Subject: Adapter for 24 tubes in our rectangular bucket

Hello,

Our laboratory customers spin samples in 15 mL conical tubes. We need a centrifuge bucket adapter: an insert that holds 24 capped tubes in one swinging bucket and serves as a rack on the bench. We would take 4,000 a year, sold in sets of four, at no more than €25 each with tooling spread over three years.

The bucket is fixed. Inside it is 145 × 117 mm with upright walls, and its corners are cut off by 24.5 mm at 45° and rounded to 13 mm. From 20 mm above the floor the walls curve in on a 26 mm radius to a flat floor of 126 × 98 mm. The lid leaves 160 mm above the floor.

The tubes are 16.9 mm across and 120 mm long with the cap on, and end in a 22 mm cone of 16.3° half angle. Caps are up to 23.5 mm across and 11 mm high. A filled tube weighs 25 g. The standard hole is 17.2 to 17.5 mm; please hold that for at least 15 mm above the cone. At least 20 mm of each capped tube must stand free for fingers.

The rotor turns at 4,200 rpm with a radius of 209 mm, about 4,122 × g. The bucket's long side lies in the plane of spin. Adapter and tubes together may weigh 1,500 g. At full speed we want a factor of two on the material's strength. The adapter must go in either way round without upsetting the balance, and a set must match within 10 g.

Users lift it out full, in gloves, and need at least 15 mm to grip above the caps. The grip must survive a 50 N pull and a 100 N sideways knock. It works at -10 to 40 °C, is rinsed and wiped with 70% ethanol, and is never autoclaved. Every tube place must drain.

Our maker is a plastics moulder. He needs half a degree of taper on deep holes, and has nobody for machining or assembly afterwards.

Regards

---

**What 4,122 g does to a tube rack**

On the bench this is a light rack. At speed a 25 g tube presses with 0.025 × 9.81 × 4,122 = 1,011 N, and the 24 together with 24 kN. The adapter's own mass is multiplied too, so every gram I add comes back as load. A tube off the centreline also leans on its hole, because the field fans out: 0.025 kg × (440 rad/s)² × 0.058 m = 280 N for a place 58 mm out.

The first question is where the tubes bear. They could hang by their caps from a plate. A 3 mm plate held at its edge, even without holes, would see roughly 900 MPa under 24 kN. So each tube must stand on its own cone, over a foot that goes straight down to the bucket's floor. The deck then only ties the places together.

A solid block with 24 holes would do that. In glass-filled nylon it comes to about 1.1 kg, or 1.7 kg with tubes, over the 1,500 g limit. I therefore hang 24 separate thin-walled pockets under a 3 mm deck, with a skirt round the edge. That weighs about 550 g.

**Fitting 24 caps into a bucket with cut corners**

The caps set the pitch: 23.5 mm, so 24 mm at least. A plain grid of six by four at 24 mm puts its corner tubes only 7.4 mm from the bucket's cut corner, and a cap needs 11.75 mm. The grid loses. I stagger the places instead: twelve wells in rows of 1, 3, 4, 3 and 1, and three more places round each corner. The closest pitch is 24.05 mm.

The outline is 144 × 116 mm at the deck, with 24.5 mm corner cuts. That leaves 0.5 mm a side at the long and short walls. The sides taper by half a degree, and the bottom edge follows the bucket's curve. The skirt stops 12 mm above the floor. Fourteen tabs join it to the outer feet, and eight ribs tie the middle feet, so that 22 of the feet are held against splaying; the other two stand alone.

The deck top is at 78 mm. The twelve corner places rise 17 mm further as sleeves, because the four farthest tubes are among them and lean hardest. With 280 N at its rim, a sleeve 23.7 mm outside and 18.1 mm inside bends at 280 × 17 / 860 = 5.5 MPa. Webs bridge the sleeves of each corner. The other places see 185 N at most and stay at deck level.

**Seat and bore**

The hole is 17.2 mm at the top of the seat. A parallel bore would need reaming, 96,000 bores a year, which neither the price nor the maker allows. I take the half degree of taper. The bore stays within 17.5 mm for the lowest 17 mm, then opens to 18.1 mm at the deck and 18.4 mm at the sleeve rims, with a 0.7 mm lead-in. The price is 1.2 to 1.5 mm of play at the mouth.

The seat has a half angle of 17°, a little blunter than the tube's 16.3°. The tube therefore lands at the lower end of the seat, where the foot's wall is 5.3 mm, and not at the top, where it is 2 mm. It also lets go again as long as friction stays below tan 16.3° = 0.29. The tip hangs in a 6.7 mm drain hole, about 3 mm above the floor.

**Material**

Each foot carries its tube and a share of the adapter: 1,150 g × 9.81 × 4,122 / 24 = 1,940 N. A full foot ring, 15.5 mm outside and 6.6 mm inside, has 155 mm², so 12.5 MPa. The outer feet are cut by the curve of the bucket, and bevels cross the corner feet. The worst of these keeps about 87 mm², which gives 22 MPa on average.

Polypropylene is lighter and takes washing well. But it yields near 30 MPa, and even with the lighter adapter that corner foot would see about 19 MPa, against the 15 MPa that a factor of two allows. PA6-GF30 has about 105 MPa when moist, so 52 MPa is allowed. I choose that.

**Something to lift it by**

Finger holes in the skirt are useless with the bucket's wall 0.5 mm away. One central post would have to pass between two caps 4.5 mm apart. With 1.5 mm of clearance on each side it would be a blade 1.5 mm thick and 15 mm wide there, and a 100 N knock at its tip, 31 mm above the caps' lower edge, would put over 500 MPa into it.

Two posts fit between the places, diagonally opposite, 1.5 mm clear of the caps. They rise to 143 mm, nearly 20 mm above the caps. Each is 7.2 × 10.2 mm at the deck and tapers to 5.4 × 8.4 mm. An 8 mm wide tie joins it to the nearest end sleeve, which shortens the lever from 65 to 48 mm. Above the tie the post is 6.7 × 9.7 mm, so a knock gives 100 × 48 / 73.3 = 65 MPa, before the notch at the tie is counted. A short round core from below takes the lump out of the root.

**One shot, opening along the bores**

The whole adapter is one injection moulding, which suits a maker without assembly and a €25 price. Even at three minutes a shot, 4,000 shots take 200 hours a year, so one cavity is enough. Everything below the deck's top narrows downward and everything above it narrows upward. The mould parts at that plane and needs no slides.

The 24 core pins sit in the moving half, and their tips reach through to the fixed half to form the drain holes. The pockets stand 2 mm apart at the closest, which leaves just enough steel between them. The sprue enters under the middle of the deck, so the resin flows evenly to all sides and the scar is hidden. A web closes the slits between the sprue and the two inner pockets. Ejector pins push on the deck, and one on each post. Four of them graze the end sleeves and leave shallow flutes.

Nothing is bought in except resin. The order is: mould, clip the sprue level with the feet, cool flat, condition in moist air, gauge the bores, weigh, and group in fours. A sprue left proud would make the adapter rock.

**Check against the brief**

- 24 capped tubes: met with the tubes upright, with 0.55 mm between the closest caps. Leaning tubes can touch caps, so a full load with the widest caps must be tried before release.
- Bench rack: it stands on its feet; their flatness after moulding is to be tested.
- Bucket: met on paper, with 0.3 mm at the tightest place, the edge of the floor. I want to try the outline in a real bucket before the tool is cut. Moulding tolerance and swelling in moist air must fit in that gap too, and aren't worked out yet.
- Height: met, 143 mm of 160.
- Hole: not shown. It is drawn at 17.2 to 17.5 mm for 17 mm, but starts right at the lower limit, and over the 15 mm asked the taper uses 0.26 of the 0.3 mm. The rest is too little for moulded nylon, so the buyer must be asked for a wider limit, or the moulder for less taper; the moulded size is to be tested.
- Free tube length: met, 28 mm at the sleeves and 45 mm at the wells, against 20.
- Loaded mass: met, about 1,150 g of 1,500.
- Factor of two at speed: not met. The average foot stress meets it, but I estimate peaks near 100 MPa at the cut edges of the outer feet, where 52 MPa is allowed, and about 50 MPa in the deck if the bucket's floor is slippery. A foot that gives way at speed can break tubes and throw the rotor out of balance, so before release the outer feet must be changed until their peaks stay within 52 MPa, the deck must be checked again with those feet, and the adapter must then pass a spin test. The model still has the outer feet without this change.
- Either way round, in balance: met by layout, which repeats after half a turn; to be tested on mouldings.
- Set within 10 g: to be tested, by weighing and grouping.
- Grip above caps: met, nearly 20 mm where 15 is needed.
- 50 N pull: met, under 2 MPa of 105 even at the post's tip.
- 100 N knock: not met on paper. It gives 65 MPa across the post's thin side and up to 80 from a slanting direction, against 105, but the 0.6 mm radius at the tie nearly doubles the 65, to about 120. That radius must grow and the peak be worked out again; then to be tested.
- Temperature, rinsing and ethanol: the resin suits them; to be tested. The 105 MPa is a room-temperature value, so the strength sums must be redone for 40 °C. Bleach attacks it, so the label must say so.
- Drainage: met, one hole in every place. Most feet sit flat round their holes, so they drain once the adapter is lifted.
- Half a degree of taper, no machining or assembly: met; only the sprue is clipped.
- €25: not costed; it needs the moulder's price for the tool, over 12,000 pieces, and for each moulding. One piece, one cavity, no slides and no reaming serve it.

The feet, tabs and posts are 5 to 7 mm thick beside 2 to 3 mm walls. They need a long holding time, and the first shots should be cut open to look for voids.

design.py (build123d, millimetres) builds the pieces and their assembly, and ends with product, the parts list, where each made piece names the folder of its shop programs. Its other words: bodies: what moves as one, the first standing still; order: each copy with the way it comes from, and how far; part_of: the larger machine; yearly: how many are made in a year; spec: the ratings, loads, sizes and flows of such a product.

FILE: design.py
"""Swinging-bucket adapter for 24 conical 15 mL tubes: one polyamide moulding."""
from itertools import combinations
from math import atan2, degrees, dist, radians, tan

from build123d import *


DRAFT = 0.5

# Deck and skirt
LENGTH, WIDTH, DECK_Z = 144, 116, 78
CORNER_CUT, CORNER_R = 24.5, 13
DECK_WALL = 3
SKIRT_Z, SKIRT_INSET = 12, 2.6  # lower edge; its inner face from the deck's outline
HEEL_R, HEEL_Z = 26, 19.5  # the curve from the skirt in to the feet, and where it starts
FACET_AT, FACET_TURN, FACET_SLOPE = 55, 64, 35  # bevel across the corner feet

# Tube places of one quarter; no pitch is under 24, so caps up to 23.5 pass each other upright
INNER, OUTER, MIDDLE, DIAGONAL, SIDE = (14, 0), (38.3, 0), (0, 20.6), (26, 21.4), (0, 45.6)
SIDE_SLEEVE, CORNER_SLEEVE, END_SLEEVE = (24.7, 45.6), (48.2, 36.5), (58, 13.8)
NEIGHBOURS = 25.5  # ribs and bridges span up to this pitch

# Bore and seat for the standard 15 mL conical tube: 16.9 x 120, with a cone 22 long
SEAT_D, SEAT_Z = 17.2, 25  # the standard hole, 17.2 to 17.5, for the lowest 17 mm; the draft opens it to 18.1 at the deck and 18.4 at the rims
SEAT_ANGLE = 17  # a little blunter than the tube's cone, so that this lands on the thick foot and does not lock
LEAD_IN, DRAIN_D = 0.7, 6.7
SLEEVE_D, SLEEVE_H, SLEEVE_DRAFT = 23.7, 17, 1
BRIDGE_W, BRIDGE_R = 4.8, 0.6
EDGE_R = 0.3  # on the rims and posts, and round their roots

# Under the deck
POCKET_WALL, FOOT_D, RIB_W = 2, 15.5, 2
ROOT_R = 0.8  # where the pockets and the skirt meet the deck
SPRUE_D, SPRUE_DRAFT = 5, 1
FEED_W, FEED_Z = 4, 14  # a web closes the slits between the sprue and the inner pockets
SIDE_TAB = (14.5, 17, 9.8, DRAFT)  # at the deck: width at the pocket, width at the skirt, reach to the skirt, draft
END_TAB = (9.5, 17, 12.3, 2.2)  # narrows toward the foot so that it does not sink
TABS = [(SIDE, (0, 1), SIDE_TAB), (SIDE_SLEEVE, (0, 1), SIDE_TAB), (CORNER_SLEEVE, (1, 1), END_TAB), (END_SLEEVE, (1, 0), END_TAB)]

# Lifting posts; each is tied to the end sleeve that it faces, and stands 20 above the caps
POST_AT, POST_W, POST_H, POST_DRAFT = (42.1, 17.9), 10.2, 65, 0.8
POST_T = 7.2
TIE_W, TIE_R = 8, 0.6
CORE_D, CORE_H, CORE_OFF = 5.5, 17, 1.5  # a short round core takes the lump out of the post's root

MARK_D, CENTRE_MARK_D, POST_MARK_D, MARK_DEPTH = 8.5, 6.5, 4.5, 0.2
MARKS, CENTRE_MARK = [(12.7, 33), (41.5, 52.5), (66, 30.5)], (0, 5.3)
GRAZING_MARKS = [(42.9, -18.8), (65.9, 0)]  # their pins leave a shallow flute up the end sleeves

DECK = Plane.XY.offset(DECK_Z)
RIM_Z, TOP_Z, CEILING_Z = DECK_Z + SLEEVE_H, DECK_Z + POST_H, DECK_Z - DECK_WALL
POCKET_D = SEAT_D + 2 * POCKET_WALL
HALF_TURNS = [Rot(Z=0), Rot(Z=180)]
POST_TURN = degrees(atan2(END_SLEEVE[1] - POST_AT[1], END_SLEEVE[0] - POST_AT[0]))
POSTS = [turn * Pos(POST_AT) * Rot(Z=POST_TURN) for turn in HALF_TURNS]


def mirrored(*points):
    """The points in all four quarters."""
    return sorted({(i * x, j * y) for x, y in points for i in (1, -1) for j in (1, -1)})


def neighbours(points):
    """All pairs of places that stand next to each other."""
    return [(a, b) for a, b in combinations(points, 2) if dist(a, b) < NEIGHBOURS]


WELLS = mirrored(INNER, OUTER, MIDDLE, DIAGONAL, SIDE)
SLEEVES = mirrored(SIDE_SLEEVE, CORNER_SLEEVE, END_SLEEVE)


def facing(place, way):
    """A place in all four quarters, each with x turned the way to its skirt."""
    u, v = way
    return [Pos(x, y) * Rot(Z=degrees(atan2(v if y > 0 else -v, u if x > 0 else -u))) for x, y in mirrored(place)]


def drafted(size, height, draft=DRAFT):
    """What a size grows to over a height, with draft on both sides."""
    return size + 2 * tan(radians(draft)) * height


def level(part, z):
    """The edges that lie flat at a height."""
    return part.edges().filter_by(Plane.XY).filter_by_position(Axis.Z, z - 0.01, z + 0.01)


def wall(a, b, width, z_free, z_root):
    """A drafted wall from a to b; the width holds at its free edge."""
    root, run = drafted(width, abs(z_root - z_free)), Vector(b) - Vector(a)
    with BuildPart() as part:
        with BuildSketch(Plane(a, x_dir=(-run.Y, run.X), z_dir=run)):
            Polygon((-width / 2, z_free), (width / 2, z_free), (root / 2, z_root), (-root / 2, z_root), align=None)
        extrude(amount=run.length, dir=run)
    return part.part


def turned(*profile):
    """A solid of revolution about z through (diameter, z) points."""
    with BuildPart() as part:
        with BuildSketch(Plane.XZ):
            Polygon((0, profile[0][1]), *[(d / 2, z) for d, z in profile], (0, profile[-1][1]), align=None)
        revolve(axis=Axis.Z)
    return part.part


def bore(top, tip=0):
    """Drain hole, conical seat, bore and eased mouth of one tube place."""
    mouth_d = drafted(SEAT_D, top - LEAD_IN - SEAT_Z)
    drain_z = SEAT_Z - (SEAT_D - DRAIN_D) / 2 / tan(radians(SEAT_ANGLE))
    return turned((drafted(DRAIN_D, tip - drain_z), tip), (DRAIN_D, drain_z), (SEAT_D, SEAT_Z),
                  (mouth_d, top - LEAD_IN), (mouth_d + 2 * LEAD_IN, top))


def pocket():
    """The outside of one tube place: foot, wall and a rounded root in the deck."""
    root_d = drafted(POCKET_D, CEILING_Z - SEAT_Z)
    with BuildPart() as part:
        add(turned((FOOT_D, 0), (POCKET_D, SEAT_Z), (root_d, CEILING_Z), (SLEEVE_D, CEILING_Z), (SLEEVE_D, DECK_Z)))
        fillet(level(part, CEILING_Z).sort_by(SortBy.RADIUS)[0], ROOT_R)
    return part.part


def sprue(start=0):
    """The sprue from a height up to its web, and the runner that goes on to the middle of the deck."""
    start_d, runner_d = (drafted(SPRUE_D, z, SPRUE_DRAFT) for z in (start, FEED_Z))
    return turned((start_d, start), (runner_d, FEED_Z), (drafted(runner_d, CEILING_Z - FEED_Z), CEILING_Z))


def tab(waist, width, reach, draft):
    """The tab from an outer pocket to the skirt, along x."""
    side = [(0, waist / 2), (reach - (width - waist) / 2, waist / 2), (reach, width / 2), (POCKET_D, width / 2)]
    with BuildPart() as part:
        with BuildSketch(-Plane.XY.offset(CEILING_Z)):
            Polygon(*[(x, -y) for x, y in side], *reversed(side), align=None)
        extrude(amount=CEILING_Z, taper=draft)
    return part.part


def post():
    """A lifting post with eased edges, and its tie along x."""
    with BuildPart() as part:
        with BuildSketch(DECK):
            Rectangle(POST_T, POST_W)
        extrude(amount=POST_H, taper=POST_DRAFT)
        fillet(part.edges().filter_by(lambda edge: edge.center().Z > DECK_Z + 1), EDGE_R)
        add(wall((0, 0), (dist(POST_AT, END_SLEEVE), 0), TIE_W, RIM_Z, DECK_Z))
        fillet(level(part, RIM_Z).sort_by(Axis.X)[0], TIE_R)
    return part.part


def bucket_form():
    """The outside below the deck: eight drafted sides that curve in to the bucket's floor."""
    with BuildPart() as form:
        with BuildSketch(-DECK) as outline:
            Rectangle(LENGTH, WIDTH)
            chamfer(outline.vertices(), CORNER_CUT)
        extrude(amount=DECK_Z - HEEL_Z + HEEL_R, taper=DRAFT)
        fillet(form.edges().group_by(Axis.Z)[0], HEEL_R)
        split(bisect_by=Plane.XY)
        fillet([edge for edge in form.edges() if edge.bounding_box().size.Z > 1], CORNER_R)
        for turn in (FACET_TURN, -FACET_TURN, 180 + FACET_TURN, 180 - FACET_TURN):
            split(bisect_by=Plane(Rot(Z=turn) * Pos(FACET_AT, 0) * Rot(Y=-FACET_SLOPE)))
    return form.part


def make_adapter():
    with BuildPart() as adapter:
        # Deck and skirt, oversize until they are trimmed
        with BuildSketch(DECK):
            Rectangle(LENGTH + POCKET_D, WIDTH + POCKET_D)
        extrude(amount=SKIRT_Z - DECK_Z)
        with BuildSketch(Plane.XY.offset(SKIRT_Z)) as hollow:
            Rectangle(LENGTH, WIDTH)
            chamfer(hollow.vertices(), CORNER_CUT)
            fillet(hollow.vertices(), CORNER_R)
            offset(amount=-SKIRT_INSET)
        extrude(amount=CEILING_Z - SKIRT_Z, taper=DRAFT, mode=Mode.SUBTRACT)
        fillet(level(adapter, CEILING_Z), ROOT_R)

        # Pockets: each carries its tube's load down a foot of its own
        with Locations(WELLS + SLEEVES):
            add(pocket())

        # Two crosses of ribs between the middle feet, and the sprue in their midst
        add([wall(a, b, RIB_W, 0, CEILING_Z) for a, b in neighbours(mirrored(INNER, MIDDLE, DIAGONAL))])
        add([sprue(), wall(*mirrored(INNER), FEED_W, FEED_Z, CEILING_Z)])

        # Tabs from the outer feet to the skirt; then all is trimmed to the bucket
        for place, way, sizes in TABS:
            with Locations(facing(place, way)):
                add(tab(*sizes))
        add(bucket_form(), mode=Mode.INTERSECT)

        # Sleeves, bridged three by three
        with BuildSketch(DECK) as sleeves:
            with Locations(SLEEVES):
                Circle(SLEEVE_D / 2)
            for a, b in neighbours(SLEEVES):
                SlotCenterPoint((Vector(a) + Vector(b)) / 2, b, BRIDGE_W)
            fillet(sleeves.edges().filter_by(GeomType.LINE).vertices(), BRIDGE_R)
        extrude(amount=SLEEVE_H, taper=SLEEVE_DRAFT)
        fillet(level(adapter, RIM_Z), EDGE_R)

        # Lifting posts; their roots are rounded with those of the sleeves, then cored
        with Locations(POSTS):
            add(post())
        deck = adapter.faces().filter_by(DECK).sort_by(SortBy.AREA)[-1]
        fillet([edge for root in deck.inner_wires() for edge in root.edges()], EDGE_R)
        with Locations(POSTS), Locations((CORE_OFF, 0, CEILING_Z)):
            add(turned((CORE_D, 0), (drafted(CORE_D, -CORE_H, POST_DRAFT), CORE_H)), mode=Mode.SUBTRACT)

        # The 24 tube places
        for places, top in ((WELLS, DECK_Z), (SLEEVES, RIM_Z)):
            with Locations(places):
                add(bore(top), mode=Mode.SUBTRACT)

        # Ejector marks
        with BuildSketch(DECK):
            with Locations(mirrored(*MARKS)):
                Circle(MARK_D / 2)
            with Locations(mirrored(CENTRE_MARK)):
                Circle(CENTRE_MARK_D / 2)
        with BuildSketch(Plane.XY.offset(TOP_Z)):
            with Locations(POSTS):
                Circle(POST_MARK_D / 2)
        extrude(amount=-MARK_DEPTH, mode=Mode.SUBTRACT)
        with Locations(HALF_TURNS), Locations(GRAZING_MARKS):
            add(turned((MARK_D, DECK_Z - MARK_DEPTH), (drafted(MARK_D, SLEEVE_H + MARK_DEPTH), RIM_Z)), mode=Mode.SUBTRACT)
    return adapter.part


if __name__ == "__main__":
    assembly = Compound(children=[
        Location() * make_adapter(),  # Adapter-1
    ])

GRAMS, TUBE_GRAMS = 550, 25  # the empty adapter, and a tube filled at 1.2 g/mL
RPM, RCF, RADIUS = 4200, 4122, 209
WEIGHT, TUBE_WEIGHT = GRAMS * 9.81 / 1000, TUBE_GRAMS * 9.81 / 1000
FULL_WEIGHT = WEIGHT + len(WELLS + SLEEVES) * TUBE_WEIGHT
FOOT_LOAD = round(FULL_WEIGHT * RCF / len(WELLS + SLEEVES))  # a tube, and its share of the adapter's own weight
SIDE_LOAD = round(TUBE_WEIGHT * RCF * END_SLEEVE[0] / RADIUS)  # the field leans outward at the ends
LIFT = 100  # clear of the bucket's rim
BY_POSTS = {"mate": "bucket", "grip": "Adapter-1", "at": [*POST_AT, TOP_Z - 4]}
BY_CAP = {"mate": "tube 15", "hold": "Adapter-1", "at": [*INNER, DECK_Z]}


def act(name, held, start, end, newtons, by):
    """A straight move that only weight resists or drives."""
    return {"act": name, **held, "from": start, "to": end, "by": [by], "curve": [[start, newtons], [end, newtons]], "source": "worked"}


product = {
    "name": "Centrifuge bucket adapter, 24 x 15 mL conical tubes",
    "yearly": 4000,
    "part_of": "swinging-bucket centrifuge rotor",  # a loose insert of its bucket that also stands on the bench
    "pieces": {"Adapter": {"folder": "adapter", "material": "PA6-GF30", "finish": "#a06e22 plastic"}},
    "bodies": {"adapter": ["Adapter-1"]},
    "order": [{"put": ["Adapter-1"]}],
    "spec": {
        "size": [LENGTH, WIDTH, TOP_Z], "grams": GRAMS,
        "mates": [["Adapter-1", "tube 15 hole"]],
        "meets": ["water", "ethanol"], "range_c": [-10, 40], "rcf": RCF, "rpm": RPM,
        # At speed all 24 seats and the outer rims are loaded; a hand pulls and knocks the posts
        "loads": [*[{"on": "Adapter-1", "newtons": FOOT_LOAD, "way": [0, 0, -1], "at": [*place, SEAT_Z / 2]} for place in WELLS + SLEEVES],
                  {"on": "Adapter-1", "newtons": SIDE_LOAD, "way": [1, 0, 0], "at": [END_SLEEVE[0] + SEAT_D / 2, -END_SLEEVE[1], RIM_Z - 2]},
                  {"on": "Adapter-1", "newtons": 50, "way": [0, 0, 1], "at": BY_POSTS["at"]},
                  {"on": "Adapter-1", "newtons": 100, "way": [-1, 0, 0], "at": BY_POSTS["at"]}],
        # Weight alone; a tube that has swollen in the run also clings in its seat
        "acts": [act("tube into hole", BY_CAP, DECK_Z, 0, -TUBE_WEIGHT, "weight of the filled tube"),
                 act("lower into the bucket", BY_POSTS, LIFT, 0, -FULL_WEIGHT, "weight with 24 filled tubes"),
                 act("draw out of the bucket", BY_POSTS, 0, LIFT, FULL_WEIGHT, "weight with 24 filled tubes"),
                 act("tube from hole", BY_CAP, 0, DECK_Z, TUBE_WEIGHT, "weight of the filled tube"),
                 act("lift", BY_POSTS, 0, LIFT, WEIGHT, "weight, empty")],
    },
}
